Biochemistry and cell laboratories measure the same assays now in microplates, now in a single cuvette. They need one multimode microplate reader with a cuvette port that reads absorbance, fluorescence and luminescence. Plates are run from a computer. A cuvette must be readable at the instrument itself, without one.

The reader stands on a crowded bench under a shelf, in rooms at 15 to 35 °C, and is wiped with 70% ethanol. Users wear gloves and sometimes spill. It takes a standard C13 mains lead, an 8-pin DIN serial lead and a 25-pin parallel lead, all from behind.

| Need | Target or limit |
|---|---|
| Volume | 1,000 a year |
| Bench space, also while a plate is loaded | 650 wide x 450 deep x 250 mm high |
| Height with any cover open | 350 mm |
| Mass | 16 kg |
| Mains | 100 to 240 V, at most 300 W |
| Plates | SBS, 127.76 x 85.48 mm; 96 wells at 9 mm or 384 at 4.5 mm; 14.35 mm high, 17.9 mm with lid, deep ones to 22 mm; up to 0.3 kg |
| Cuvette | 12.5 x 12.5 x 45 mm, beam 8.5 mm above its underside |
| Wavelength, freely set in 1 nm steps | Absorbance 200 to 1000 nm, emission 250 to 850 nm |
| Bandwidth | Absorbance 4 nm, emission 20 nm at most |
| Temperature | 37 °C within 1 K, in plate and cuvette; plate up to 50 °C |
| Spills | 10 ml at either sample opening stays off mains parts and leaves the instrument |
| Light safety | No flash while a sample opening is uncovered |
| Keys | At most 5 N |

The designer's answer:

**What the plate and the bench ask**

The outer wells of a 384 plate lie 23 x 4.5 = 103.5 mm apart one way and 15 x 4.5 = 67.5 mm the other. The plate must cover that under a fixed beam, and also come out to be loaded. A 0.3 kg plate weighs 3 N; I size for 5 N at the middle of the nest, drawer out. The cuvette is 45 mm tall, far taller than any plate. Any wavelength in 1 nm steps means 801 settings in absorbance alone.

**Four choices that fix the layout**

| Question | Taken | Alternative | Why it loses |
|---|---|---|---|
| Where does the plate come out? | To the right, over a low shelf of the case | To the front | Chamber and extended drawer take 559 mm in line; the depth limit is 450 |
| Where does the cuvette go? | Own socket on the chamber roof, under a lid in the console | Socket in the plate drawer | On the drawer's ledge it would reach 13.5 mm above the chamber roof |
| How is colour chosen? | Two grating monochromators | Band filters | 801 settings |
| What moves in a scan? | The plate, both ways | The read heads | Heads above and below would need linked carriages and moving fibres |

The drawer's end stands at x = 577 when out, inside the 580 mm case. Loading therefore takes no extra bench.

**Bringing every well under the light**

A cross stage runs on two short ball rails. It carries the long rail, on which the drawer slides. Travel is 291 x 72 mm. Centred on the upper head, the outer wells use all but 2.25 mm at the far end of the long travel and at both ends of the cross travel. Each axis has a toothed belt on a 20-tooth pulley, 40 mm a turn, so a 200-step motor moves 0.2 mm a step. Its 0.14 N m gives 0.14 / 0.00637 = 22 N at the belt.

With the drawer out, 5 N acts 119 mm ahead of the carriage's centre and 61 mm to its side. That is 0.6 N m, or about 13 N over its 45.4 mm length, and 0.3 N m, or about 25 N across the 12 mm rail. The rail is rated at 3.72 kN.

The nest is 128.4 x 86.2 mm. A sprung latch pushes the plate into one corner and opens as the drawer comes out. A loose 7 mm adapter lifts ordinary plates toward the upper lens. Without it, a 22 mm plate tops out at z = 128. A lidded plate on the adapter reaches 130.9. The mouth is at 132 and the lens nose at 134.5.

**A door that needs no motor**

The drawer's nose pushes the door down and rides over an acetal runner. A torsion spring shuts the door against a step, which keeps light out. Reed switches beside door and lid block the flash.

**Splitting the light**

Each monochromator has one concave grating, 1200 lines/mm, 100 mm from both slits. A plane grating would need two mirrors as well, each to be aligned. With 30° between the beams, wavelength = 2 x 833 x cos 15° x sin(angle) = 1610 x sin(angle) nm. So 200 nm lies at 7° and 1000 nm at 38°; the stops are at -5° and 45°. Dispersion is at most 8.3 nm/mm. The 0.4 mm slits give 3.3 nm, the 1.8 mm slits 15 nm. Through a 1:50 gear, a 200-step motor turns the grating 0.036°, or 1.0 nm, a step; microsteps refine this, and a spring holds the gear on one flank. A filter wheel removes higher orders.

Fibre bundles take the light to plate and cuvette, so both share one lamp, two monochromators and one photomultiplier.

**Keeping the sample warm**

The chamber is aluminium, which spreads the heat of two 50 W foils. It stands on four stainless legs, 7 mm across flats and 40 mm long. They lead 4 x 15 x 42e-6 / 0.04 = 0.063 W/K, so 1.9 W at 30 K. Brass would lead about 14 W. Foam covers the roof, floor and long walls.

**Where spills go**

A foam gasket seals the drawer's sill to the cover. A sloping shield over the mains supply sheds what passes the gasket. That liquid falls through the chassis into the base, which has no drain of its own there. Chamber and cuvette socket each drain to a tray under the base, which lets the liquid out onto the bench.

**Pieces and how they are made**

| Pieces | Material | Process | What it asks of the shape |
|---|---|---|---|
| Cover, rim, base, bezel, lid, liner, shroud, tray | ABS V0 | Injection moulding | Even walls, draft, cross holes drilled afterwards |
| Surround, door | PC-ABS V0 | Injection moulding | Cored to 2.5 mm skins |
| Door runner | Acetal | Injection moulding | One parting |
| Monochromator housing | PBT-GF30 | Injection moulding | Slit and grating seats in one piece |
| Drawer, adapter, cuvette holder, belt clamp, grating mount | Aluminium 6061-T6 | Milling | Round inside corners |
| Barrels, filter wheel | Aluminium 6061-T6 | Turning | Round, few chuckings |
| Chassis, stage, chamber, drip shield | Aluminium 5052-H32 | Laser cut, some bent | Holes clear of bends |
| Rear panel | Galvanised steel | Laser cut and bent | 1.5 mm for the snap-in inlet |
| Keypad | PETG film | Formed | Sloped key flanks |

At 1,000 a year the large case parts carry mould tools, which give bosses, grooves and air slots in one shot. The flat plates change only a cutting file.

The 4 mm chassis weighs 516 x 345 x 4 mm³ x 2.68 g/cm³ = 1.9 kg. In steel it would be 5.6 kg.

**Bought in**

Xenon lamp module (1 J a flash), gratings, fibres, photomultiplier, motors, rails, belts, foil heaters, 24 V 200 W supply, fan, display, and a fused C14 inlet with a two-pole switch.

**Order of assembly**

1. Fit inserts, feet and magnets to the base.
2. Fit supply, shield, rear panel, lamp and finished monochromators to the chassis; screw it in; add the rim.
3. Build both axes on the chamber floor, screw it to its legs, add the drawer.
4. Lower the hood with heater, upper head, cuvette holder and surround.
5. Fit the main board above it and plug in the leads.
6. Plug in the console's leads under the raised cover, then close and screw it.
7. Add liner, lid, door, adapter and tray; calibrate.

**Check against the brief**

| Target | Verdict |
|---|---|
| 1,000 a year | The processes suit it; the hours of assembly and calibration must still be worked out |
| Bench space | Met by the case: 580 x 402 x 222 mm, over the rear screw heads and the lid's stops, drawer in or out. That leaves 48 mm of depth for the plugs; their length must be checked, and angled ones taken if they are too long |
| Height, lid open | Met: about 323 mm at the top of the lid's swing |
| Mass 16 kg | To be tested by weighing |
| Mains 300 W | Power met by rating: 200 W output, 250 W drawn even at 80% efficiency; the voltage range must be asked of the bought supply |
| Plates | All 384 wells in reach; a lidded plate clears the mouth by just under 1 mm, to be tested with the drawer's play and sag |
| Cuvette | Met: 12.7 mm socket, beam 8.5 mm above its floor |
| Wavelength range | The grating's swing covers both ranges; to be tested with the bought lamp and photomultiplier, as are the 1 nm steps |
| Bandwidth | 3.3 and 15 nm from the slits alone; to be tested with the grating's own errors |
| 37 °C in the plate | To be tested; estimate ±0.5 K. Nothing cools the chamber: whether the heat of the motor inside it can leave in a 35 °C room must be worked out before release |
| 37 °C in the cuvette | Missed: estimated 2 K low |
| 50 °C | To be tested; 100 W installed |
| Spills | Missed in part: some liquid stays on the level floors of the liner and the chamber, and what runs off the shield stays in the base; the rest to be tested |
| No flash when open | Switches fitted at both openings; to be tested |
| Keys 5 N | To be tested, in gloves too; estimate 3.6 N |
| 70% ethanol | Not shown for ABS, PC-ABS and PETG; stressed parts must be wiped in a test, and any that crack need another plastic |
| Cuvette without a computer | Display and 11 keys are drawn; the software isn't in the model |
| Leads from behind | Met: C14, 8-pin DIN and 25-pin sockets in the rear panel |
| Absorbance, fluorescence, luminescence | Light paths drawn for all; sensitivity to be tested |

**What I accept**

- The tray does not store liquid, so the bench needs wiping.

**What I change next**

The model that follows has none of these changes yet. All five hold up its release: the first because wet terminals can give a shock, the last because a motor can overheat, the others because the brief is missed.

1. The shield stops short of the supply's terminals, which rely on their own cover. It must cover them too.
2. The cuvette holder sits outside the heated space on the roof, so it runs cooler than the plate. It needs controlled heating of its own.
3. The chamber floor is level, and what does not reach its drain is wiped out with the hood off. The rails need it flat, so a sloped pan fitted round them must lead to the drain; the liner's floor must fall to a drain of its own.
4. The base needs a sump with a drain hole below the shield's low edge.
5. The six motor leads have the same plug and can be swapped by mistake, which can put an axis motor's 1 A through a 0.5 A wheel motor. Each needs a keyed plug of its own.

design.py (build123d, millimetres) builds the pieces and their assembly, and ends with product, the parts list, where each made piece names the folder of its shop programs. Its other words: bodies: what moves as one, the first standing still; joins: how the copies of a body hold; joints: a tree, each at 0 in the pose drawn; after: joints that move first; loose: taken away before the rest moves; stops: copies that meet at the end of a range; couples: gears, screws, belts and cables; followers: pushed along until they touch; springs: their two ends; cables: drawn only; order: each copy with the way it comes from, and how far; show: about six seconds of the product at work; bends: pressed aside as the other moves; in_place: wound, tied or threaded where it sits; yearly: how many are made in a year; spec: the ratings, loads, sizes and flows of such a product. Part 1 of 4:

FILE: design.py
"""Multimode microplate reader with cuvette port."""
import math
from functools import cache

from build123d import *


ADD, CUT = Mode.ADD, Mode.SUBTRACT
sin, cos, tan = (lambda a, f=f: f(math.radians(a)) for f in (math.sin, math.cos, math.tan))

# Case: x from the left wall, y from the front wall, z from the bench
WALL, DRAFT, END_DRAFT, EDGE_R = 3.5, 2, 2.5, 4
SHUT_OFF = 4  # lean of the faces where a mould's halves shut on each other
SEAM, REVEAL, RIM_Z = 72.5, 1, 55
MAIN_X, MAIN_Y, DECK_Z = (0, 428.5), (0, 344), 184
SHELF_X, SHELF_Y, SHELF_Z = (114, 580), (-9, 344), 87
HUMP_X, HUMP_Y, HUMP_Z = (24, 556), (218, 391), 173
DISH_X, DISH_Y, DISH_DEEP = (428.5, 557), (40, 192), 1.5
BASE_Y, BASE_Z, UPSTAND_Y = (24, 384), 12, 330
GROOVE_PITCH, VENTS, VENT_Y, VENT_TOP = 11.3, 21, 55, RIM_Z - 3
FEET, PAD = [(55, 68), (530, 49), (55, 344), (530, 344)], 3
TRAY_X, TRAY_Y, TRAY_Z = (72, 233), (30, 130), 4
TRAY_MAGNETS, MAGNET, SMALL_MAGNET = [(110, 105), (195, 55)], (6, 3), (3, 2)  # the tray hangs on two magnets and pulls out to the front
COVER_SCREWS, TAB_X, TAB_Z = [(135, -1), (400, -1), (566, 20), (566, 320)], (120, 380), 82
COVER_SPRUE, BASE_SPRUE, SPRUE_D = (298, 64), (290, 200), 9  # the sprues are drilled out
PORT_X, PORT_TOP = (419, 540), 153  # opening for the rear panel

# Console: x as above, v up the slope, h out of it
SLOPE, BROW_Z, CONSOLE_V, SEAT = 20, 170.5, 136, 2.8
CONSOLE = Location((0, (BROW_Z - SEAM) * tan(DRAFT), BROW_Z), (SLOPE, 0, 0))
SKIN, CROWN, CROWN_V = 2.5, 7, (12.5, 124)
BEZEL_X, LID_X = (106, 311), (311.5, 402)
PAD_X, PAD_V, PAD_H, FILM, EMBOSS = (138.5, 310.5), (32, 105), 3.7, 0.28, 0.7
KEYS = [(x, 63, w, 10) for x, w in ((166, 17), (186, 15), (205, 15), (224, 15), (245, 19), (269, 19))]
KEYS += [(x, 48.5, 15, 10) for x in (186, 205, 224)] + [(245, 47, 19, 14), (293, 47, 20, 10)]
KEY_BOARD_X, KEY_BOARD_V, KEY_BOARD_T, KEY_PLUG, DOME_D, DOME_TRAVEL = (155, 305), (38, 70), 0.8, (269, 47), 6, 0.2
DOME_T, PUSHER_D = 0.08, 2
LCD_AT, LCD_VIEW, LCD_HOLES, LCD_H = (221, 82), (82, 17), (108, 29), -7
PANE_X, PANE_V = (176, 266), (70.5, 93.5)  # clear pane, sealed under the film
BEZEL_SCREWS = [(x, v) for x in (122, 298) for v in (34, 97)]
HINGE_V, HINGE_H, KNUCKLE_R, LID_OPEN = 119, 4.5, 4.5, 130
PIN_D, PIN_FREE = 2.5, 2.7  # grooved pins, which grip a hole of their own size
FIXED_KNUCKLES, LID_KNUCKLES = [(313, 328), (386, 401)], [(328.3, 343.3), (370.7, 385.7)]
HINGE = (CONSOLE * Pos(0, HINGE_V, HINGE_H)).position
LIFT_X = (341.5, 372)
LID_MAGNET, LID_REED, REED = (395.5, 30, 0.5), (402, 34), (16, 2.3)

# Cuvette port: holder for a standard cuvette 12.5 x 12.5 x 45, beam 8.5 over its floor
WELL_X, WELL_Y, LINER_Z = (315.5, 398), (20.5, 107), 167.5
CUVETTE_AT, LINER_SCREWS = (376, 57), [(355.5, 37), (355.5, 84.5)]
SOCKET, SOCKET_DEEP, BEAM, HOLDER = 12.7, 23, 8.5, (30, 46, 26.5)
LEAF_T, LEAF_W, LEAF_SCREW, LEAF_PRESS, LEAF_ROOM = 0.4, 4.8, 14.5, 0.5, 12.5
HOLDER_SCREWS, SPOUT_D, SPOUT_Z, SPOUT_L = [(-10.5, -13.5), (10.5, 13.5)], 4, 4, 16  # the socket drains into the tray

# Drawer: nest for an SBS microplate 127.76 x 85.48
NEST_AT, NEST, WINDOW = (504, 104), (128.4, 86.2), (122, 80)
DRAWER_X, DRAWER_Y, NOSE_Y = (392, 577), (48.2, 157), 168
DRAWER_Z, LEDGE_Z, STEP_Z, RAIL_Z, END_Z, TOP_Z = 100, 106, 111, 113, 117, 120
RAMP_X, TAB_AT, LEAD_IN, END_LEAD_IN = 464, (544, 555), 1, 2
RIB_W, RIB_H, DIMPLE_AT, DIMPLE_D, DIMPLE_DEEP = 3, 1.5, (573.6, NEST_AT[1]), 5, 0.5
ADAPTER, ADAPTER_WINDOW, CUT_CORNER = (127.8, 85.6, 7), (115, 72.5), 8.5
WELL_PITCH, AIR_HOLES_X = 9, 429
LATCH_PIVOT, LATCH_STOP, LATCH_PIN, LATCH_Z, LATCH_SWING = (459, 55), (430, 64.5), (414.5, 82), (106.2, 116.2), 12
LATCH_ROOF, PIVOT_D, LATCH_PIN_D, LATCH_PIN_L = 116.5, 4.5, 3, 20
SPRING_AT, SPRING_Y, SPRING_D, SPRING_WIRE = (LATCH_PIN[0], sum(LATCH_Z) / 2), (50.2, 71), 4.8, 0.4
SURROUND_X, SURROUND_Y, SURROUND_Z, STEP_X = 434, (41, 191), (88, 137), 427
MOUTH_Y, MOUTH_Z, SURROUND_SCREWS = (47, 184), (96, 132), [(35.5, 104), (196.5, 104)]  # the mouth passes a plate with SBS lid on the adapter
DOOR_AT, DOOR_Y, DOOR_L, DOOR_T = (430.5, 0, 91.5), (44.4, 187.6), 43, 7
DOOR_MAGNET, DOOR_REED = (35, 180.5), (187.5, 121)
RUNNER_SCREW, RUNNER_PEG = (15.5, 55.5), (30, 55.5)
COIL_D, COIL_WIRE, COIL_TURNS, COIL_PITCH, COIL_Y, COIL_LEG = 4.6, 0.6, 9, 0.65, 45.2, 9

# Chassis and what stands on it
CHASSIS_X, CHASSIS_Y, CHASSIS_Z = (32, 548), (32, 377), (21, 25)
CHASSIS_SCREWS = [(42, 42), (290, 42), (540, 78), (42, 366), (235, 366), (540, 332), (290, 100)]
RIM_POSTS = [(39, 100), (39, 300), (200, 39), (385, 39), (541, 110), (541, 285)]
LEGS, DRAIN, HOSE_AT = [(60, 60), (401, 60), (60, 258), (401, 258)], (218, 75), (218, 57)
SUPPLY_AT, SUPPLY_W, SUPPLY_HOLES, SUPPLY_SIDE = (470, 143), 115, (50, 150), 12.5
SHIELD_Y, SHIELD_Z, SHIELD_T = (35.5, 233), (30, 62, 70), 1.5  # a sloping roof sheds drips clear of the supply
BOARD_AT, BOARD, BOARD_HOLES = (168, 203, 149.5), (190, 110, 1.6), [(x, y) for x in (-90, 0, 90) for y in (-50, 50)]  # over the hood, right under the cover
MOTOR_PLUGS = ["Long motor", "Emission grating", "Emission wheel", "Cross motor", "Excitation grating", "Excitation wheel"]
INDEX_PLUGS = ["Excitation grating index", "Emission grating index", "Excitation wheel index", "Emission wheel index"]
PLUGS = {name: (x, 47) for name, x in zip(MOTOR_PLUGS, (-70, -45, -20, 20, 45, 70))} | {name: (x, 6) for name, x in zip(INDEX_PLUGS, (-72, -59, -46, -33))} | {
    "Plate diode": (-77, -47), "Cuvette diode": (-66, -47), "Photomultiplier": (-53, -47), "Path selector": (-36, -47), "Roof thermistor": (-22, -47), "Floor thermistor": (-11, -47),
    "Long home": (11, -47), "Cross home": (23, -47), "Fan": (34, -47), "Heaters": (47, -47), "Flash lamp": (63, -47), "Supply": (77, -47),
    "Door switch": (20, 7), "Lid switch": (30, 7), "Display": (-88, -17), "Keys": (-88, 13), "Serial": (88, -22), "Parallel": (88, 4)}
UNITS = {"Flash lamp": ((488, 306), (80, 60, 60)), "Photomultiplier": ((325, 245), (60, 36, 30)), "Path selector": ((150, 180), (70, 60, 30))}
PANEL_X, PANEL_Y, PANEL_KNEE, PANEL_TOP, PANEL_T, PANEL_FOOT = (411, 547), 375.5, 72, 164.5, 1.5, 20
PANEL_SCREWS, BACK_SCREWS, EARTH, PANEL_EARTH = [(440, 362), (530, 362)], [(435, 159), (525, 159)], (505, 347), (497, 45)
WASHER_T, TAG_T, FLANGE_NUT_H = 0.8, 0.8, 4.6
FAN_AT, INLET_AT, PARALLEL_AT, SERIAL_AT, FAN_HOLES = (462, 122), (520, 122), (462, 84), (520, 86), 50
SOCKET_SCREWS, JACK_THREAD = {PARALLEL_AT: 47, SERIAL_AT: 22.2}, (2.84, 0.635)  # DB-25 with 4-40 jack posts

# Switch of the mains inlet: in each pole a sprung, greased plunger snaps over the ridge of its blade and onto the fixed contact
ROCKER_AT, ROCKER_TILT, ROCKER_W, TRUNNION_D, TRUNNION_L = (0, 14, 2), 9, 12.6, 1.2, 15
POLES, SWITCH_TAB_X, SWITCH_WELL, SWITCH_FLOOR, INLET_BACK, STEM_W, STEM_L = [(0, -3.5), (0, 3.5)], 4, (19.2, 13), -19, -24, 6, 14
PLUNGER_D, PLUNGER_L, PLUNGER_LIFT, CLICK_D, CLICK_WIRE, CLICK_L, CLICK_Z = 4, 9, 1.2, 3.6, 0.35, 8, -9
BLADE_W, BLADE_T, BLADE_SLOPE, BLADE_TIP = 4, 0.5, 25, 1.9

# Reading chamber and its two axes
HOOD_X, HOOD_Y, HOOD_T, ROOF_Z, FLANGE, SILL_Z = (18, 419), (24, 271.5), 3, 137.5, 14, 98.5
FLOOR_Z, STAGE_Z, STAGE_X, STAGE_Y = (65, 69), (82, 87), (22.5, 414), (150, 211)
HOOD_GAP, HOOD_EARS = 0.4, (FLOOR_Z[1] + 3 * HOOD_T, ROOF_Z - 3 * HOOD_T)
HOOD_SCREWS = [(x, y) for x in (45, 220, 395) for y in (HOOD_Y[0] - 8.5, HOOD_Y[1] + 8.5)]
X_TRAVEL, Y_TRAVEL, X_INSIDE = (-291, 0), (-16, 56), -162
X_CARRIAGE, Y_CARRIAGES, CARRIAGE_L, CARRIAGE_HOLES = (385, 165), [(110, 180), (380, 180)], 45.4, 20
X_RAIL, Y_RAIL, RAIL_PITCH = 336, 117, 25
X_MOTOR, X_IDLER, X_CLAMP, Y_MOTOR, Y_IDLER, Y_CLAMP = (45, 190), (405, 190), (381, 190), (200, 112), (200, 252), (200, 172)
BELT_R, BELT_UP, BELT_LEAD, SPACER, CLAMP_SCREWS = (5.36, 6.74), 5.5, 40, 26, 7  # GT2 belt on 20 teeth, drawn without teeth
TOP_HEAD, BOTTOM_HEAD, HEAD_POSTS, HEAD_Z = (267, 124), (289, 124), [(250, 124), (306, 124)], (89, 93)
UPPER_HEAD = ROOF_Z - HEAD_Z[0]
CUTOUT_AT, GROMMET_AT, GROMMETS = (320, 215), (50, 105), {"Grommet": (14, 10), "Head grommet": (8, 5)}
TIE_Z, TIE_LOOP, SENSOR_PEG, STOP_D, STOP_L = 103, 8, 8, 6, 10
BOW_Y, BOW_FOOT, BOW_R = 58, 71, 19  # the stage's leads roll in a bow, left of the drawer's path
ROOF_PROBE, FLOOR_PROBE, FOIL_T = (340, 124), (340, 104), 0.5

# Monochromators: concave grating 1200 lines/mm, 100 mm from both slits, 8 nm a mm
# Wheels and gratings home on Hall switches. A grating then finds its zero by the undispersed flash (the emission side by its scatter
# in the cuvette socket) and counts steps against a stored calibration; a spring keeps its gear on one flank
MONO_AT, MONO_FLOOR = [(275, 326), (85, 326)], 1.5
MONO_BACK, MONO_HALF, MONO_H, MONO_WALL, MONO_FACE, MONO_BEAM, ARM = 26, 40, 70, 4, 105, 33, 15
MONO_EARS, EAR_H = [(x, y) for x in (-5, 80) for y in (-46, 46)], 4
SLITS, SLIT_T = {"Excitation slit": 0.4, "Emission slit": 1.8}, 0.3
WHEEL_D, FILTER_CIRCLE, FILTER_D, WHEEL_OUT = 62, 24, 10, 17
GRATING_RANGE, INDEX_R, HALL_D, HALL_L, HALL_PITCH, HALL_NUT_H = (-5, 45), 27, 5, 25, 0.5, 2.5
ANCHORS, ANCHOR_D, ANCHOR_L, ANCHOR_NECK, PRELOAD_Z, PRELOAD_D, PRELOAD_WIRE = [(-9, -27), (55, -27)], 3, 12, 10, 61, 4.8, 0.5
BARREL_D, BARREL_L, NOSE_D, NOSE_L, NOSE_PITCH, FERRULE_D, LENS_SEAT, CLAMP_Z = 14, 18, 10, 7, 0.75, 5, 4.5, -14.5
LIGHT_BORE, FERRULE_SEAT, FERRULE_L, SLIT_FERRULE_L, DIODE_L, FIBRE_R = 4.2, -11, 15, 10, 12, 30  # strands of 0.1 bend at 300 times that
# square, length, hole pitch, thread, pilot, shaft, shaft length, length of its flat, thread depth
AXIS_MOTOR, GRATING_MOTOR, WHEEL_MOTOR = (42.3, 20, 31, 3, 22, 5, 22, 15, 4.5), (28, 60, 23, 2.5, 22, 5, 20, 13, 5), (20, 28, 16, 2, 15, 4, 15, 0, 2.5)


def mid(span):
    return sum(span) / 2


def grown(span, by):
    return span[0] - by, span[1] + by


def about(centre, size):
    return centre - size / 2, centre + size / 2


def corners(at, dx, dy):
    return [(x, y) for x in about(at[0], dx) for y in about(at[1], dy)]


def moved(points, by):
    return [(x + by[0], y + by[1]) for x, y in points]


def turned(at, angle):
    return at[0] * cos(angle) - at[1] * sin(angle), at[0] * sin(angle) + at[1] * cos(angle)


def box_points(x, y, r=0):
    return [(x[0], y[0], r), (x[1], y[0], r), (x[1], y[1], r), (x[0], y[1], r)]


def prism(outline, z, draft=0, on=Plane.XY):
    """An outline drawn from z[0] to z[1]; draft narrows it on the way."""
    solid = Solid.extrude_taper(outline, (0, 0, abs(z[1] - z[0])), draft) if draft else Solid.extrude(outline, (0, 0, abs(z[1] - z[0])))
    return (solid if z[1] > z[0] else solid.mirror(Plane.XY)).moved(on.location * Pos(0, 0, z[0]))


def rounded(points, r=0):
    """A face through points; a third number, or r, rounds that corner."""
    ring = [(Vector(p[:2]), (*p, r)[2]) for p in points]
    if sum(a.cross(b).Z for (a, _), (b, _) in zip(ring, ring[1:] + ring[:1])) < 0:
        ring.reverse()
    turns = []
    for k, (p, radius) in enumerate(ring):
        a, b = ((ring[j % len(ring)][0] - p).normalized() for j in (k - 1, k + 1))
        half = a.get_angle(b) / 2
        turns.append([p + a * radius / tan(half), p + (a + b).normalized() * (radius / sin(half) - radius), p + b * radius / tan(half)] if radius else [p])
    edges = []
    for turn, following in zip(turns, turns[1:] + turns[:1]):
        edges += [Edge.make_three_point_arc(*turn)] if len(turn) == 3 else []
        edges += [Edge.make_line(turn[-1], following[0])] if (turn[-1] - following[0]).length > 1e-6 else []
    return Face(Wire(edges))


def brick(x, y, z, r=0, draft=0, on=Plane.XY):
    return prism(rounded(box_points(x, y, r)), z, draft, on)


def block(x, y, z, r=0, draft=0, on=Plane.XY, mode=ADD):
    add(brick(x, y, z, r, draft, on), mode=mode)


def rod(at, d, z, draft=0, on=Plane.XY):
    high = abs(z[1] - z[0])
    plane = Plane((*at, z[0]), z_dir=(0, 0, z[1] - z[0]))
    return (Solid.make_cone(d / 2, d / 2 - high * tan(draft), high, plane) if draft else Solid.make_cylinder(d / 2, high, plane)).moved(on.location)


def bosses(points, d, z, draft=0, on=Plane.XY, mode=ADD):
    add([rod(at, d, z, draft, on) for at in points], mode=mode)


def holes(points, d, z, draft=0, on=Plane.XY):
    bosses(points, d, z, draft, on, CUT)


def strip(points, t, r):
    """The section of sheet t thick, bent at inside radius r along a middle line."""
    with BuildSketch() as section:
        with BuildLine():
            FilletPolyline(*points, radius=r + t / 2)
        trace(line_width=t)
    return section.sketch.face()


def facing(at, way):
    return Location(Plane(at, z_dir=way))


O = [(0, 0)]
ALONG_Y = Plane((0, 0, 0), (0, 0, 1), (0, 1, 0))  # sketch in z and x
TAB_FACE = Plane((0, HUMP_Y[1] - (TAB_Z - SEAM) * tan(DRAFT), TAB_Z), (-1, 0, 0), (0, cos(DRAFT), sin(DRAFT)))
TAB_SCREWS = [(-x, 0) for x in TAB_X]
PANEL = Plane(TAB_FACE.from_local_coords((0, -TAB_Z, -WALL)), TAB_FACE.x_dir, TAB_FACE.z_dir)  # inside of the cover's back wall, seen from behind
on_panel = lambda points: [(-x, z) for x, z in points]


# ---------------------------------------------------------------- case
def slab(x, y, top, inset, way=1):
    """One block of the case: drafted walls from the seam up to the side view's corners in top, ends with rounded edges."""
    lean = lambda z: way * (z - SEAM) * tan(DRAFT)
    foot, (z0, r0), (z1, r1) = SEAM - way * 12, top[0], top[-1]
    side = rounded([(y[0] + lean(foot), foot), (y[0] + lean(z0), z0, r0), *top[1:-1], (y[1] - lean(z1), z1, r1), (y[1] - lean(foot), foot)])
    with BuildPart() as part:
        add(prism(Face(side.outer_wire().offset_2d(-inset)) if inset else side, grown(x, 5), on=Plane.YZ))
        for end, out in ((x[0] + inset, -1), (x[1] - inset, 1)):
            split(bisect_by=Plane((end, 0, SEAM), z_dir=(out * cos(END_DRAFT), 0, way * sin(END_DRAFT))), keep=Keep.BOTTOM)
        ends = [f for f in part.faces().filter_by(GeomType.PLANE) if abs(f.normal_at().X) > 0.9]
        fillet([e for f in ends for e in f.edges() if way * (e.center().Z - SEAM) > -6], EDGE_R - inset)
    return part.part


@cache
def cover_body(inset):
    peak = (CONSOLE * Pos(0, CONSOLE_V, 0)).position
    valley = peak.Y + (peak.Z - DECK_Z) * tan(SLOPE)
    slabs = [slab(MAIN_X, MAIN_Y, [(BROW_Z, 10), (peak.Y, peak.Z, 6), (valley, DECK_Z, 1), (DECK_Z, 8)], inset),
             slab(HUMP_X, HUMP_Y, [(HUMP_Z, 8), (HUMP_Z, 8)], inset), slab(SHELF_X, SHELF_Y, [(SHELF_Z, 10), (SHELF_Z, 5)], inset)]
    with BuildPart() as body:
        add(slabs)
        fillet(new_edges(*slabs, combined=body.part).filter_by_position(Axis.Z, SEAM - 6, DECK_Z), (WALL + inset) / 2)
        for way, draft in ((WALL, 0), (-DISH_DEEP, 10)):  # spill dish
            block(grown(DISH_X, inset), grown(DISH_Y, inset), (SHELF_Z - inset, SHELF_Z - inset + way), 2, draft, mode=CUT)
        with BuildSketch(Plane(CONSOLE).offset(-SEAT - inset)):  # recess for bezel and lid
            with Locations((mid((BEZEL_X[0], LID_X[1])), mid(CROWN_V) - 0.7)):
                Rectangle(LID_X[1] - BEZEL_X[0] + 1 + 2 * inset, CROWN_V[1] - CROWN_V[0] + 2.4 + 2 * inset)
        extrude(amount=5, dir=(0, 0, 1), mode=CUT)
    return body.part


def console_windows():
    return [brick(WELL_X, grown(WELL_Y, 0.3), (210, 160), 1, 0.6), brick((158, 286), (40, 104), (210, 160), 3, 0.6)]


def drawer_window():
    return brick(grown(SURROUND_Y, 1), (SURROUND_Z[0] - 0.8, SURROUND_Z[1] + 1), (MAIN_X[1] + 2, 418), 1, 1, Plane.YZ)


def rear_window():
    return prism(rounded([(PORT_X[0] - 3, 60), (PORT_X[1] + 3, 60), (PORT_X[1], PORT_TOP, 4), (PORT_X[0], PORT_TOP, 4)]), (-370, -400), on=Plane.XZ)


def knuckle(x, y, z):
    with BuildPart() as part:
        block(x, about(y, 2 * KNUCKLE_R), z, draft=0.6)
        fillet(part.edges().filter_by(Axis.X).group_by(Axis.Z)[-1], KNUCKLE_R - 0.4)
    return part.part


def knuckle_hollows():
    return [brick(grown(x, -WALL), about(HINGE.Y, 4.6), (HINGE.Z - 16, HINGE.Z + 2), 1, 1) for x in FIXED_KNUCKLES]


def make_cover(drilled=True):
    with BuildPart() as cover:
        add(cover_body(0))
        add(cover_body(WALL), mode=CUT)
        add([rod(at, 10.5, (SHELF_Z, SEAM), 1) & cover_body(WALL / 2) for at in COVER_SCREWS])
        split(bisect_by=Plane.XY.offset(SEAM))
        holes(COVER_SCREWS, 4, (SEAM, SEAM + 9.5))
        add([*console_windows(), drawer_window(), rear_window()], mode=CUT)
        grooves = [HUMP_X[1] - 16 - k * GROOVE_PITCH for k in range(45)]
        add([brick(about(x, 2.5), (351, 400), (HUMP_Z + 0.1, HUMP_Z - 1.4), draft=5) for x in grooves], mode=CUT)
        for x, v in (((18, 76), (13.5, 22.5)), ((22, 97), (102, 123))):  # seats for the two name plates
            block(x, v, (0.1, -0.5), 1, 30, Plane(CONSOLE), CUT)
        ledge = Plane(CONSOLE).offset(-SEAT - 1)
        add([knuckle(x, HINGE.Y, (HINGE.Z - 12, HINGE.Z + KNUCKLE_R)).split(ledge) for x in FIXED_KNUCKLES])
        add(knuckle_hollows(), mode=CUT)
        stop = rounded(moved([(0.55, 2.5), (0.6, 7), (3.2, 7), (4.3, 1), (2.6, 2.5)], (HINGE.Y, HINGE.Z)))
        add([prism(stop, about(mid(x) + inward, 11), on=Plane.YZ) for x, inward in zip(FIXED_KNUCKLES, (1.5, -1.5))])  # the open lid leans on these
        if drilled:
            for x in FIXED_KNUCKLES:
                holes([(HINGE.Y, HINGE.Z)], PIN_D, x, on=Plane.YZ)
            holes(BEZEL_SCREWS, 3.6, (0, -8), on=Plane(CONSOLE))
            holes(TAB_SCREWS, 4, (1, -5), on=TAB_FACE)
            holes(on_panel(BACK_SCREWS), 4, (-1, 5), on=PANEL)
            holes([COVER_SPRUE], SPRUE_D, (170, 210))
    return cover.part


@cache
def rim_body(inset):
    with BuildPart() as body:
        add([slab(x, y, [(RIM_Z, 9), (RIM_Z, 9)], inset, -1) for x, y in (((0, 200), MAIN_Y), (SHELF_X, SHELF_Y))])
    return body.part


def rim_opening():
    """Round the base, and open at the back; lobes reach in over the posts."""
    back = brick(grown(HUMP_X, 1.5), (UPSTAND_Y - 2, HUMP_Y[1]), (SEAM + 1, RIM_Z), draft=SHUT_OFF)
    outline = brick(grown(HUMP_X, -6), (BASE_Y[0] + 6, UPSTAND_Y + 2), (SEAM + 1, RIM_Z), draft=1) + back
    lobes = [brick(about(x, 22), about(y, 22), (RIM_Z - 2, SEAM + 2), 7, 1) for x, y in RIM_POSTS]
    return outline.cut(*lobes)


def make_rim():
    with BuildPart() as rim:
        add(rim_body(0).split(Plane.XY.offset(SEAM - REVEAL), Keep.BOTTOM))
        add(rim_body(WALL / 2).split(Plane.XY.offset(SEAM), Keep.BOTTOM))
        add(rim_body(WALL), mode=CUT)
        add([rod(at, 13, (RIM_Z, SEAM), 1) & rim_body(WALL / 2) for at in COVER_SCREWS])
        add(rim_opening(), mode=CUT)
        holes(COVER_SCREWS, 7.5, (RIM_Z, SEAM - 3), 1)
        holes(COVER_SCREWS, 3.8, (SEAM - 3, SEAM))
        holes(RIM_POSTS, 5.5, (RIM_Z, RIM_Z + WALL))
    return rim.part


@cache
def base_body(inset):
    with BuildPart() as body:
        block(grown(HUMP_X, -inset), grown(BASE_Y, -inset), (SEAM, BASE_Z + inset), max(5 - inset, 3), DRAFT)
        fillet(body.edges().group_by(Axis.Z)[0], max(2 - inset, 0.5))
        with BuildPart() as bulge:  # under the back of the hump
            block(grown(HUMP_X, -inset), (360, HUMP_Y[1] - inset), (SEAM, RIM_Z + inset), 0, DRAFT)
            fillet(bulge.edges().filter_by(Axis.X).group_by(Axis.Z)[0].sort_by(Axis.Y)[-1], 9 - inset)
        bosses(FEET, 31 - 2 * inset, (BASE_Z + inset + 1, PAD + inset), 6)
    return body.part


def base_flank(side):
    """The outer face of the front, left or right wall: x along it, y up, z outward."""
    at, out = {"front": ((0, BASE_Y[0], SEAM), Vector(0, -1, 0)), "left": ((HUMP_X[0], 0, SEAM), Vector(-1, 0, 0)), "right": ((HUMP_X[1], 0, SEAM), Vector(1, 0, 0))}[side]
    return Plane(at, Vector(0, 0, 1).cross(out), out * cos(DRAFT) - Vector(0, 0, sin(DRAFT)))


def base_vents():
    low, high = BASE_Z - 1 - SEAM, VENT_TOP - SEAM
    slot = lambda u: rounded([(u - 1.8, low), (u + 1.8, low), (u + 1.35, high), (u - 1.35, high)])
    return [prism(slot(-VENT_Y - k * GROOVE_PITCH / 2), (1, -WALL - 2), on=base_flank("left")) for k in range(VENTS)]


def base_room():
    """Behind the air slots the wall leans further, so that their bars deepen toward the floor."""
    top = VENT_TOP + 1
    wall, field = HUMP_X[0] + WALL + (SEAM - top) * tan(DRAFT), (VENT_Y, VENT_Y + (VENTS - 1) * GROOVE_PITCH / 2)
    wedge = rounded([(HUMP_X[0], BASE_Z), (wall + (top - BASE_Z) * tan(SHUT_OFF), BASE_Z), (wall - tan(SHUT_OFF), top + 1), (HUMP_X[0], top + 1)])
    return base_body(WALL) - (prism(wedge, (0, -UPSTAND_Y), on=Plane.XZ) & brick((0, 50), grown(field, 5), (BASE_Z, SEAM), draft=1))


def base_step():
    """The walls end under the rim, but for the back."""
    return prism(rounded([(0, RIM_Z), (UPSTAND_Y, RIM_Z), (UPSTAND_Y + (SEAM - RIM_Z) * tan(SHUT_OFF), SEAM), (0, SEAM)]), (0, SHELF_X[1]), on=Plane.YZ)


def make_base(drilled=True):
    along = [VENT_Y + k * GROOVE_PITCH for k in range(-1, 29)]
    grooves = {"front": [mid(HUMP_X) + (k - 22.5) * GROOVE_PITCH for k in range(46)], "right": along, "left": [-y for y in along[:1] + along[12:]]}
    with BuildPart() as base:
        add(base_body(0))
        add(base_room(), mode=CUT)
        split(bisect_by=Plane.XY.offset(SEAM - REVEAL), keep=Keep.BOTTOM)
        add(base_step(), mode=CUT)
        add([brick(about(u, 3), (-80, RIM_Z - 2 - SEAM), (0.2, -0.8), 0, 35, base_flank(side)) for side in grooves for u in grooves[side]], mode=CUT)
        add(base_vents(), mode=CUT)
        bosses(CHASSIS_SCREWS, 10, (BASE_Z + 1, CHASSIS_Z[0]), 1)
        holes(CHASSIS_SCREWS, 5, (CHASSIS_Z[0], CHASSIS_Z[0] - 7))
        bosses(TRAY_MAGNETS, 11, (BASE_Z + 1, BASE_Z + 5.5), 1)
        holes(TRAY_MAGNETS, MAGNET[0] + 0.1, (BASE_Z, BASE_Z + MAGNET[1]))
        holes([DRAIN, HOSE_AT], 10, (BASE_Z + WALL, BASE_Z), 2)
        back = lambda z: HUMP_Y[1] - WALL - (z - SEAM) * tan(DRAFT)
        tab = rounded([(back(60) - 5.4, RIM_Z + 2), (back(60) - 4, RIM_Z + 2), (back(63) + 0.6, 63), (back(SEAM) + 0.6, SEAM - 1.5), (back(SEAM), SEAM - 1.5), (back(TAB_Z + 6), TAB_Z + 6), (back(TAB_Z + 6) - 3.8, TAB_Z + 6)])
        add([prism(tab, about(x, 24), on=Plane.YZ) & brick(about(x, 20), (370, 400), (RIM_Z, 95), draft=1) for x in TAB_X])
        add([brick(about(x, 16), (HUMP_Y[1] - WALL - 0.4, 400), (RIM_Z, SEAM - REVEAL), draft=1.5) for x in TAB_X], mode=CUT)  # keeps the wall even under each tab
        if drilled:
            holes(TAB_SCREWS, 4, (-WALL, -WALL - 6), on=TAB_FACE)
            holes([BASE_SPRUE], SPRUE_D, (BASE_Z, BASE_Z + WALL))
    return base.part


def tray_hollows():
    return [rod(at, 6, (TRAY_Z, BASE_Z - MAGNET[1] - 2), 1) for at in TRAY_MAGNETS]


def make_tray():
    with BuildPart() as tray:
        block(TRAY_X, TRAY_Y, (BASE_Z, TRAY_Z), 2, DRAFT)
        block(grown(TRAY_X, -2), grown(TRAY_Y, -2), (BASE_Z, TRAY_Z + 2), 1.5, DRAFT, mode=CUT)
        fillet(tray.faces().filter_by(Plane.XY).sort_by(Axis.Z)[1].edges(), 1)
        bosses(TRAY_MAGNETS, 10, (TRAY_Z + 1, BASE_Z), 1)
        holes(TRAY_MAGNETS, MAGNET[0] + 0.1, (BASE_Z, BASE_Z - MAGNET[1]))
        add(tray_hollows(), mode=CUT)
        holes([(mid(TRAY_X), TRAY_Y[1] - 10)], 6, (TRAY_Z, TRAY_Z + 2))  # lets spills out onto the bench
    return tray.part


# ---------------------------------------------------------------- console
def crowned(x, inset=0):
    """A cap with the console's crown on it."""
    half = (CROWN_V[1] - CROWN_V[0]) / 2
    radius = (half**2 + CROWN**2) / (2 * CROWN)
    drum = rod((mid(CROWN_V), CROWN - radius), 2 * (radius - inset), grown(x, 1), on=Plane.YZ)
    return brick(grown(x, -inset), grown(CROWN_V, -inset), (-SEAT - inset, CROWN + 1), draft=1) & drum


def keypad_flat(inset=0):
    return brick((PAD_X[0] - 4 - inset, 400), (0, 140), (PAD_H - inset + 7.5, PAD_H - inset), draft=25)


def bezel_windows():
    return [brick(about(LCD_AT[0], LCD_VIEW[0] + 1), about(LCD_AT[1], LCD_VIEW[1] + 1), (0, 5), 1), brick(about(KEY_PLUG[0], 22), about(KEY_PLUG[1], 12), (0, 5), 1)]


def make_bezel():
    with BuildPart() as bezel:
        add(crowned(BEZEL_X) - keypad_flat())
        add(crowned(BEZEL_X, SKIN) - keypad_flat(SKIN), mode=CUT)
        bosses(BEZEL_SCREWS, 8, (3.4, -SEAT), 1)
        block(grown(KEY_BOARD_X, 0.3), grown(KEY_BOARD_V, 0.3), (PAD_H, PAD_H - KEY_BOARD_T), 2, mode=CUT)
        block(grown(PANE_X, 0.3), grown(PANE_V, 0.3), (PAD_H, PAD_H - KEY_BOARD_T), 1, mode=CUT)
        holes(BEZEL_SCREWS, 4, (-SEAT, 2.3))
        bosses(corners(LCD_AT, *LCD_HOLES), 5.6, (2, LCD_H), 1)
        holes(corners(LCD_AT, *LCD_HOLES), 1.8, (LCD_H, 0.5))
        add(bezel_windows(), mode=CUT)
    return bezel.part


PAD_WINDOW = box_points(about(LCD_AT[0], LCD_VIEW[0]), about(LCD_AT[1], LCD_VIEW[1]), 1.5)


def key_bumps(inset=0):
    return [brick(about(x, w - inset), about(v, d - inset), (PAD_H + FILM - inset, PAD_H + FILM + EMBOSS - inset), 2, 45) for x, v, w, d in KEYS]


def make_keypad():
    with BuildPart() as keypad:
        block(PAD_X, PAD_V, (PAD_H, PAD_H + FILM))
        add(key_bumps())
        add(key_bumps(FILM), mode=CUT)
        add(prism(rounded(PAD_WINDOW), (0, 6)), mode=CUT)
    return keypad.part


def make_key_board():
    with BuildPart() as board:
        block(KEY_BOARD_X, KEY_BOARD_V, (0, KEY_BOARD_T), 2)
    return board.part


def lid_room():
    """What the core forms under the lid."""
    with BuildPart() as room:
        add(crowned(LID_X, SKIN))
        fillet(room.faces().sort_by(Axis.Z)[-1].edges(), SKIN / 2)
        block(grown(LID_X, 2), (HINGE_V - 2, 130), (-SEAT, -1))  # the tail clears the ledge as it swings
        add(finger_lift(2.2))
        block(grown(LIFT_X, -3), (CROWN_V[0] - 2, CROWN_V[0] + 0.5), (-SEAT, 4.2), draft=1)  # hold for a finger nail
        add([brick(grown(x, -3.2), about(HINGE_V, 4.6), (-SEAT, HINGE_H + 2), 1, 1) for x in LID_KNUCKLES])
    return room.part


def finger_lift(inset=0):
    front = CROWN_V[0] - 0.5
    side = rounded([(front - inset, -SEAT), (front - inset, 6.5 - inset), (36, 4.4 - inset), (36, -SEAT)])
    return prism(side, grown(LIFT_X, 1), on=Plane.YZ) & brick(grown(LIFT_X, -inset), (front + inset, 60), (-SEAT, 9), draft=4)


def lid_notches():
    """Room for the cover's knuckles, which stand upright."""
    upright = Plane(CONSOLE.inverse())
    return [brick(x, (HINGE.Y - KNUCKLE_R - 0.4, 140), (190, 230), on=upright) for x in ((LID_X[0] - 25, LID_KNUCKLES[0][0]), (LID_KNUCKLES[1][1], LID_X[1] + 25))]


def make_lid(drilled=True):
    baffle_x, baffle_v = (322, 391.5), (33, 98)
    with BuildPart() as lid:
        add(crowned(LID_X))
        add(finger_lift())
        add(lid_notches(), mode=CUT)
        block(LID_X, (HINGE_V + KNUCKLE_R, 130), (-SEAT, 3), mode=CUT)
        add([knuckle(x, HINGE_V, (-1, HINGE_H + KNUCKLE_R)) for x in LID_KNUCKLES])
        add(lid_room(), mode=CUT)
        baffle = brick(baffle_x, baffle_v, (CROWN, -9), 6, 0.6) - brick(grown(baffle_x, -1.3), grown(baffle_v, -1.3), (-9, CROWN), 4.7, 0.6)
        ribs = [brick(about(x, 2.6), (baffle_v[1] - 0.6, HINGE_V - 2.5), (CROWN, -SEAT + 0.3), draft=0.6) for k in LID_KNUCKLES for x in grown(k, -1.4)]
        ribs.append(brick(grown(LID_X, -1), about(HINGE_V - 9.7, 3.6), (CROWN, -SEAT + 0.3), draft=0.6))  # takes the push of the stops
        ribs.append(rod(LID_MAGNET[:2], MAGNET[0], (3, LID_MAGNET[2]), 1))  # flat seat
        add([rib - (brick(LID_X, CROWN_V, (-SEAT, 9)) - crowned(LID_X, 1)) for rib in [baffle, *ribs]])
        if drilled:
            for x in LID_KNUCKLES:
                holes([(HINGE_V, HINGE_H)], PIN_FREE, x, on=Plane.YZ)
    return lid.part


SHROUD_MOUTH = Plane(CONSOLE.inverse() * Pos(0, 0, LINER_Z + 6.5))


def shroud_body(inset):
    top = crowned((300, 420), SKIN + inset).fuse(brick((300, 420), (20, 110), (-SEAT, -30)))
    return brick(about(CUVETTE_AT[0], 26.5 - 2 * inset), grown((38.5, 72), -inset), (-26, CROWN), 5 - inset, 1) & top


def shroud_room():
    room = shroud_body(1.5)
    return room.fillet(0.75, room.faces().sort_by(Axis.Z)[-1].edges())


def make_shroud():
    with BuildPart() as shroud:
        add(shroud_body(0))
        add(shroud_room(), mode=CUT)
        split(bisect_by=SHROUD_MOUTH)
    return shroud.part


LINER_RIM = Plane(CONSOLE).offset(-SEAT - 0.4)


def liner_body(inset):
    x, y = grown(WELL_X, -0.6 - inset), grown(WELL_Y, -0.5 - inset)
    side = rounded([(y[0] + 0.5, LINER_Z + inset), (y[1] - 12 + inset / 4, LINER_Z + inset), (y[1] + 1, 209), (y[0] - 1.5, 209)])
    return prism(side, WELL_X, on=Plane.YZ) & brick(x, (0, 130), (210, LINER_Z - 1), draft=1.5)


def liner_room():
    room = liner_body(SKIN)
    return room.fillet(SKIN / 2, room.edges().filter_by_position(Axis.Z, LINER_Z, 200))


def make_liner():
    floor, (x, y) = LINER_Z + SKIN, CUVETTE_AT
    with BuildPart() as liner:
        add(liner_body(0))
        add(liner_room(), mode=CUT)
        split(bisect_by=LINER_RIM, keep=Keep.BOTTOM)
        block(about(x, 21), about(y, 21), (floor, floor + 2), 3.5, 15)  # collar, with a lead-in for the cuvette
        block(about(x, 15.5), about(y, 15.5), (floor + 2, LINER_Z), 1.5, 12, mode=CUT)
        block((376, 393), (24.5, 39), (floor, floor + 1.5), 3, 10)
        add(prism(rounded(moved([(0, -1), (10, -1), (10, -3), (15, 0), (10, 3), (10, 1), (0, 1)], (323, y))), (floor, floor + 0.4)))  # moulded arrow: the way of the beam
        holes(LINER_SCREWS, 4, (LINER_Z, floor))
    return liner.part


SOCKET_CORNERS, CORNER_D = corners((0, 0), SOCKET - 2, SOCKET - 2), 3.5
LEAF_TAP, HOLDER_TAP, TAP_ROOM, EMISSION_TAP, EMISSION_DRILL, EMISSION_STOP = 4.5, 6.5, 1, 8.2, 9.4, 5


def make_cuvette_holder():
    (w, d, h), beam = HOLDER, HOLDER[2] - SOCKET_DEEP + BEAM
    with BuildPart() as holder:
        block(about(0, w), about(0, d), (0, h), 2)
        with BuildSketch(Plane.XY.offset(h)):
            Rectangle(SOCKET, SOCKET)
        extrude(amount=-SOCKET_DEEP, mode=CUT)
        block(about(0, SOCKET + 2 * LEAD_IN), about(0, SOCKET + 2 * LEAD_IN), (h, h - LEAD_IN), 1.5, 45, mode=CUT)
        holes(SOCKET_CORNERS, CORNER_D, (h, h - SOCKET_DEEP))
        holes([(SPOUT_Z, 0)], SPOUT_D, (-d / 2, -SOCKET / 2), on=ALONG_Y)
        holes([(SPOUT_Z, 0)], SPOUT_D, (-SOCKET / 2, 1.1 - SOCKET / 2), 59, ALONG_Y)
        block(about(0, LEAF_W + 0.6), (-11, 11), (h, h - LEAF_ROOM), 2.6, mode=CUT)  # room for the two leaves
        holes([(0, beam)], NOSE_D, about(0, w), on=Plane.YZ)
        bottom = d / 2 - EMISSION_DRILL
        for bore, y, point in ((NOSE_D, (d / 2, d / 2 - EMISSION_TAP), 0), (9.3, (d / 2, bottom), 0), (9.3, (bottom, bottom - 2), 59), (EMISSION_STOP, (d / 2, 0), 0)):
            holes([(beam, 0)], bore, y, point, ALONG_Y)  # emission port, behind an aperture
        for bore, further in ((3, 0), (2.5, TAP_ROOM)):
            holes([(0, -LEAF_SCREW), (0, LEAF_SCREW)], bore, (h, h - LEAF_TAP - further))
            holes(HOLDER_SCREWS, bore, (0, HOLDER_TAP + further))
    return holder.part


LEAF_LINE = [(17.5, LEAF_T / 2), (8.6, LEAF_T / 2), (6.25 - LEAF_PRESS + LEAF_T / 2, -9.3), (7.2, -11.8)]


def make_leaf():
    with BuildPart() as leaf:
        add(prism(strip(LEAF_LINE, LEAF_T, 4 * LEAF_T), about(0, LEAF_W), on=Plane.YZ))
        holes([(0, LEAF_SCREW)], 3.2, (0, LEAF_T))
    return leaf.part


# ---------------------------------------------------------------- drawer and door
NEST_X, NEST_Y = about(NEST_AT[0], NEST[0]), about(NEST_AT[1], NEST[1])
AIR_HOLES = [(AIR_HOLES_X, NEST_AT[1] + (k - 3.5) * WELL_PITCH) for k in range(8)]
DRAWER_SCREWS = corners(X_CARRIAGE, CARRIAGE_HOLES, CARRIAGE_HOLES)
X_CLAMP_SCREWS = moved([(-CLAMP_SCREWS, 0), (CLAMP_SCREWS, 0)], X_CLAMP)
Y_CLAMP_SCREWS = moved([(0, -CLAMP_SCREWS), (0, CLAMP_SCREWS)], Y_CLAMP)
TAIL_Z, NOSE_CHAMFER = DRAWER_Z + 7, 4
DRAWER_TAIL = [(360, 130), (DRAWER_X[0], 130), (DRAWER_X[0], 149), (401, 149, 4.5), (401, DRAWER_Y[1]), (425, DRAWER_Y[1]), (425, 205), (360, 205)]


def drawer_tops():
    """The faces at full height: back wall, two tabs with a guide rib each, and the corner posts."""
    (x0, x1), (y0, y1), (n0, n1), (m0, m1), wall = DRAWER_X, DRAWER_Y, NEST_X, NEST_Y, RAMP_X + LEAD_IN
    back = [(x0, y0, 3), (wall, y0), (wall, m0), (n0 + 8, m0, 2), (n0 + 5, m0 - 3, 3), (n0 - 5, m0 - 3, 3), (n0 - 5, m0 + 8, 3), (n0, m0 + 8, 1.5),
            (n0, m1 - 7, 1.5), (n0 - 2, m1 - 5, 2), (n0 - 2, m1 + 2, 3), (n0 + 5, m1 + 2, 2), (n0 + 7, m1, 1.5), (wall, m1), (wall, y1), (401, y1, 2), (401, 149, 4.5), (x0, 149, 2)]
    half_tab = lambda face, rear, way: [(TAB_AT[0], rear), (TAB_AT[0], face + way * RIB_H, 1.2), (mid(TAB_AT) - RIB_W / 2 - RIB_H, face + way * RIB_H, 2.6), (mid(TAB_AT) - RIB_W / 2, face, 1.5)]
    tabs = [half + [(sum(TAB_AT) - x, *rest) for x, *rest in half[::-1]] for half in (half_tab(m0, m0 - 7, -1), half_tab(m1, y1, 1))]
    posts = [box_points((n1 + END_LEAD_IN + 1, x1), y, 2) for y in ((y0, m0 + 4), (m1 - 4, NOSE_Y))]
    return [rounded(back), *[rounded(p, 2) for p in tabs + posts]]

def make_drawer():
    (x0, x1), (y0, y1), (n0, n1), (m0, m1) = DRAWER_X, DRAWER_Y, NEST_X, NEST_Y
    outline = [(x0, y0, 3), (x1, y0, 2), (x1, NOSE_Y, 2), (n1, NOSE_Y, 2), (n1, y1, 3), (413, y1, 7), (413, 198, 4), (368, 198, 4), (368, 148, 4), (x0, 148, 7)]
    pocket = [(404, SPRING_Y[0]), (464, SPRING_Y[0]), (464, 61.5), (447, 61.5), (441, 71), (425.5, 68.5), (425.5, 96), (404, 96)]
    with BuildPart() as drawer:
        add(prism(rounded(outline), (DRAWER_Z, RAIL_Z)))
        add(prism(rounded(DRAWER_TAIL), (TAIL_Z, TOP_Z)), mode=CUT)  # on the carriage
        block((n1, x1), (y0, NOSE_Y), (RAIL_Z, END_Z), 2)
        block((RAMP_X + TOP_Z - RAIL_Z, n1), (y0 - 10, m0 - 7), (STEP_Z, TOP_Z), 3, mode=CUT)
        block(NEST_X, NEST_Y, (LEDGE_Z, TOP_Z), mode=CUT)
        add([prism(top, (RAIL_Z, TOP_Z - LEAD_IN)) for top in drawer_tops()])
        add([prism(top, (TOP_Z - LEAD_IN, TOP_Z), 45) for top in drawer_tops()])
        ramp = rounded([(RAMP_X, RAIL_Z), (RAMP_X + TOP_Z - RAIL_Z, RAIL_Z), (RAMP_X + LEAD_IN, TOP_Z - LEAD_IN), (RAMP_X, TOP_Z - LEAD_IN)])
        add([prism(ramp, (-a, -b), on=Plane.XZ) for a, b in ((y0, m0), (m1, y1))])
        block(about(NEST_AT[0], WINDOW[0]), about(NEST_AT[1], WINDOW[1]), (DRAWER_Z, LEDGE_Z), 7, mode=CUT)
        block(about(n1 - 0.5, 2 * END_LEAD_IN + 1), grown(NEST_Y, 0.5), (END_Z, END_Z - END_LEAD_IN), END_LEAD_IN + 0.49, 45, mode=CUT)
        holes(corners(NEST_AT, NEST[0] - 3, NEST[1] - 3), 6, (LEDGE_Z, TOP_Z))  # corner reliefs
        add(prism(rounded(pocket, 3), (DRAWER_Z, LATCH_ROOF)), mode=CUT)  # for the latch
        add(prism(rounded([(x1 - NOSE_CHAMFER, DRAWER_Z), (x1, DRAWER_Z), (x1, DRAWER_Z + NOSE_CHAMFER)]), (-y0, -NOSE_Y), on=Plane.XZ), mode=CUT)
        holes(AIR_HOLES, 4, (DRAWER_Z, TOP_Z))
        holes([DIMPLE_AT], DIMPLE_D, (END_Z, END_Z - DIMPLE_DEEP))
        holes([LATCH_PIVOT, LATCH_STOP] + DRAWER_SCREWS + X_CLAMP_SCREWS, 3.4, (DRAWER_Z, TOP_Z))
    return drawer.part


def make_adapter():
    (w, d, h), (a, b), c = ADAPTER, ADAPTER_WINDOW, CUT_CORNER
    outline = [(-w / 2 + c, -d / 2), (w / 2, -d / 2), (w / 2, d / 2), (-w / 2, d / 2), (-w / 2, -d / 2 + c)]
    with BuildPart() as adapter:
        add(prism(rounded(outline, 3.2), (0, h)))
        block(about(0, a), about(0, b), (0, h), 4.5, mode=CUT)  # passes the beam of all 384 wells
        chamfer(adapter.edges().group_by(Axis.Z)[-1], 0.5)
    return adapter.part


def make_latch():
    (x, y), (px, py) = LATCH_PIVOT, LATCH_PIN
    lever = [(px - 4, y - 4, 2), (x + 4, y - 4, 3.9), (x + 4, y + 4, 3.9), (442, y + 4, 2.6), (437, 64, 0.8), (434.5, 64, 0.8), (434.5, 56, 2.6), (px + 3.5, 56, 3), (px + 3.5, py + 4, 3), (px - 4, py + 4, 3)]
    with BuildPart() as latch:
        add(prism(rounded(lever), LATCH_Z))
        holes([LATCH_PIVOT], PIVOT_D + 0.1, LATCH_Z)
        holes([LATCH_PIN], LATCH_PIN_D, LATCH_Z)
        holes([SPRING_AT[::-1]], SPRING_D + 0.7, SPRING_Y, on=ALONG_Y)  # guides the spring
        holes([SPRING_AT[::-1]], SPRING_D + 0.7, (SPRING_Y[1], SPRING_Y[1] + 1.6), 59, ALONG_Y)
    return latch.part


PIVOT_L, PIVOT_HEAD = LATCH_ROOF - LATCH_Z[0] + 0.1, (7, 1.5)


def make_latch_pivot():
    with BuildPart() as pivot:
        bosses(O, PIVOT_D, (0, -PIVOT_L))
        bosses(O, PIVOT_HEAD[0], (-PIVOT_L, -PIVOT_L - PIVOT_HEAD[1]))
        holes(O, 3, (0, -12))
    return pivot.part


def make_latch_spring():
    with BuildPart() as spring:
        bosses(O, SPRING_D, (0, SPRING_Y[1] - SPRING_Y[0]))
        holes(O, SPRING_D - 2 * SPRING_WIRE, (0, SPRING_Y[1]))
    return spring.part


def surround_mouth():
    return brick(MOUTH_Y, MOUTH_Z, (STEP_X, HOOD_X[1]), 2, 1, Plane.YZ)


def surround_hollows():
    """Cored out from behind."""
    across, upright = grown(SURROUND_Y, -2.5), grown(MOUTH_Z, -1)
    spans = [(across, (SURROUND_Z[0] + 2.2, MOUTH_Z[0] - 1.6)), (across, (MOUTH_Z[1] + 1.6, SURROUND_Z[1] - 1.6)), (about(44, 2), upright), (about(DOOR_REED[0], 2.8), upright)]
    lead_way = brick((DOOR_REED[0], SURROUND_Y[1] + 11), about(DOOR_REED[1], 2), (HOOD_X[1], HOOD_X[1] + 1.3), 0, 1, Plane.YZ)
    return [lead_way, *[brick(y, z, (HOOD_X[1], STEP_X - SKIN), 0, 1, Plane.YZ) for y, z in spans]]


def make_surround(drilled=True):
    back, (y0, y1), (z0, z1) = HOOD_X[1], SURROUND_Y, SURROUND_Z
    with BuildPart() as surround:
        block((y0 - 10, y1 + 10), (z0 - 6, ROOF_Z + 3), (back + SKIN, back), 2, 1, Plane.YZ)  # flange
        block(SURROUND_Y, SURROUND_Z, (back + SKIN, SURROUND_X), 2.5, 1, Plane.YZ)
        fillet(surround.faces().sort_by(Axis.X)[-1].edges(), 1.2)
        block(grown(MOUTH_Y, 3), (ROOF_Z + 0.3, ROOF_Z + 2.7), (back, back - 8), 0, 1, Plane.YZ)  # closes the hood's slot
        block(grown(DOOR_Y, 0.5), (z0 - 5, DOOR_AT[2] + DOOR_L + 0.6), (SURROUND_X, STEP_X), 1, 1, Plane.YZ, CUT)
        add(surround_mouth(), mode=CUT)
        add(surround_hollows(), mode=CUT)
        holes(SURROUND_SCREWS, 3.6, (back, back + SKIN), on=Plane.YZ)
        if drilled:
            holes([(COIL_Y, DOOR_AT[2] + COIL_D / 2)], 1, (back, STEP_X), on=Plane.YZ)
            holes([(DOOR_AT[2], DOOR_AT[0])], PIN_D, SURROUND_Y, on=ALONG_Y)
    return surround.part


DOOR_NOTCH, NOTCH_X, PIN_DEEP = 52, 4, 10
NAIL_X, NAIL_DEEP, NAIL_GAP = (17, 30), 4, 2


def nail_groove():
    """In the door's front edge; the outer lip is cut back, so that a thumbnail hooks behind it."""
    start = 1 - DOOR_Y[0]
    return brick(NAIL_X, (-2, 1.5), (start, -DOOR_Y[0] - NAIL_DEEP), 0, 1, Plane.XZ) + brick(NAIL_X, (-DOOR_T, 0), (start, -DOOR_Y[0] - NAIL_GAP), 0, 1, Plane.XZ)


def door_hollow():
    """Leaves a boss for each pin."""
    (y0, y1), tip, notch = grown(DOOR_Y, -SKIN), DOOR_L - SKIN, DOOR_NOTCH + SKIN
    (a, b), behind = grown(NAIL_X, 2), DOOR_Y[0] + NAIL_DEEP + 2
    outline = rounded([(7.5, y0), (a, y0), (a, behind), (b, behind), (b, y0), (tip, y0), (tip, y1), (2.5, y1), (2.5, y1 - 9.5), (-0.6, y1 - 9.5), (-0.6, notch + 9.5), (2.5, notch + 9.5), (2.5, notch), (7.5, notch)])
    return prism(outline, (DOOR_T / 2, SKIN - DOOR_T / 2), 1)


def make_door(drilled=True):
    half, (y0, y1) = DOOR_T / 2, DOOR_Y
    outline = rounded([(NOTCH_X, y0), (DOOR_L, y0, 1), (DOOR_L, y1, 1), (-3.1, y1), (-3.1, DOOR_NOTCH), (NOTCH_X, DOOR_NOTCH)])
    with BuildPart() as door:
        add([prism(outline, (0, z), 1) for z in (half, -half)])
        fillet([e for e in door.edges().filter_by(Axis.Y) if e.center().X < 0 and abs(e.center().Z) > 3], 3)
        add(door_hollow(), mode=CUT)
        bosses([RUNNER_SCREW, RUNNER_PEG], 5.6, (-2, half), 1)
        holes([RUNNER_SCREW], 1.8, (half, -2))
        holes([RUNNER_PEG], 2.7, (half, -1))
        add(nail_groove(), mode=CUT)
        if drilled:
            for y in ((DOOR_NOTCH, DOOR_NOTCH + PIN_DEEP), (y1, y1 - PIN_DEEP)):
                holes(O, PIN_FREE, y, on=ALONG_Y)
            holes([(COIL_Y + COIL_TURNS * COIL_PITCH, COIL_D / 2)], 1, (NOTCH_X - 1, COIL_LEG), on=Plane.YZ)
    return door.part


def make_runner():
    seat, top = DOOR_T / 2, DRAWER_Z - DOOR_AT[2]
    ridge = rounded([(9, seat), (37, seat), (36.9, top, 1), (34, top), (9.1, top - 1.2, 1)])
    with BuildPart() as runner:
        add(prism(ridge, (-59, -64), on=Plane.XZ) & brick((0, 50), (60, 63), (seat, top), draft=1))
        block((9, 37), (52.5, 63), (seat, seat + 1.8), 1, 1)
        bosses([RUNNER_PEG], 2.5, (seat, seat - 2.5))
        holes([RUNNER_SCREW], 2.4, (seat, top))
    return runner.part


def make_door_spring():
    """Torsion spring about z, legs along x."""
    r, high = COIL_D / 2, COIL_TURNS * COIL_PITCH
    with BuildPart() as spring:
        bosses(O, COIL_D + COIL_WIRE, (-COIL_WIRE / 2, high + COIL_WIRE / 2))
        holes(O, COIL_D - COIL_WIRE, (-1, high + 1))
        for z, way in ((0, -1), (high, 1)):
            bosses([(-r, z)], COIL_WIRE - 0.02, (0, way * COIL_LEG), on=Plane.YZ)
    return spring.part


# ---------------------------------------------------------------- chassis and chamber
def rail_holes(length):
    count = int((length - 10) // RAIL_PITCH) + 1
    return [(k - (count - 1) / 2) * RAIL_PITCH for k in range(count)]


X_RAIL_AT = (X_CARRIAGE[0] + mid(X_TRAVEL), X_CARRIAGE[1])
Y_RAILS_AT = [(x, y + mid(Y_TRAVEL)) for x, y in Y_CARRIAGES]
X_RAIL_SCREWS = [(X_RAIL_AT[0] + u, X_RAIL_AT[1]) for u in rail_holes(X_RAIL)[::2] + rail_holes(X_RAIL)[-1:]]
Y_RAIL_SCREWS = [(x, y + u) for x, y in Y_RAILS_AT for u in rail_holes(Y_RAIL)[::2]]
COUNTERSINK = 6.72
X_STOPS = [(X_CARRIAGE[0] + t + way * (CARRIAGE_L + STOP_D) / 2, X_CARRIAGE[1]) for t, way in zip(X_TRAVEL, (-1, 1))]
Y_STOPS = [(Y_CARRIAGES[0][0], Y_CARRIAGES[0][1] + t + way * (CARRIAGE_L + STOP_D) / 2) for t, way in zip(Y_TRAVEL, (-1, 1))]
X_SENSOR, Y_SENSOR = (X_CLAMP[0] + X_TRAVEL[0] - 25, X_CLAMP[1]), (Y_CLAMP[0], Y_CLAMP[1] + Y_TRAVEL[0] - 25)
X_PEG, Y_PEG = (X_SENSOR[0] + SENSOR_PEG, X_SENSOR[1]), (Y_SENSOR[0], Y_SENSOR[1] + SENSOR_PEG)
BOARD_POSTS = moved(BOARD_HOLES, BOARD_AT)
STAGE_SCREWS = [p for at in Y_CARRIAGES for p in corners(at, CARRIAGE_HOLES, CARRIAGE_HOLES)] + Y_CLAMP_SCREWS
MONO_SCREWS = [p for at in MONO_AT for p in moved(MONO_EARS, at)]
UNIT_SCREWS = [(x, at[1]) for at, size in UNITS.values() for x in about(at[0], size[0] + 12)]
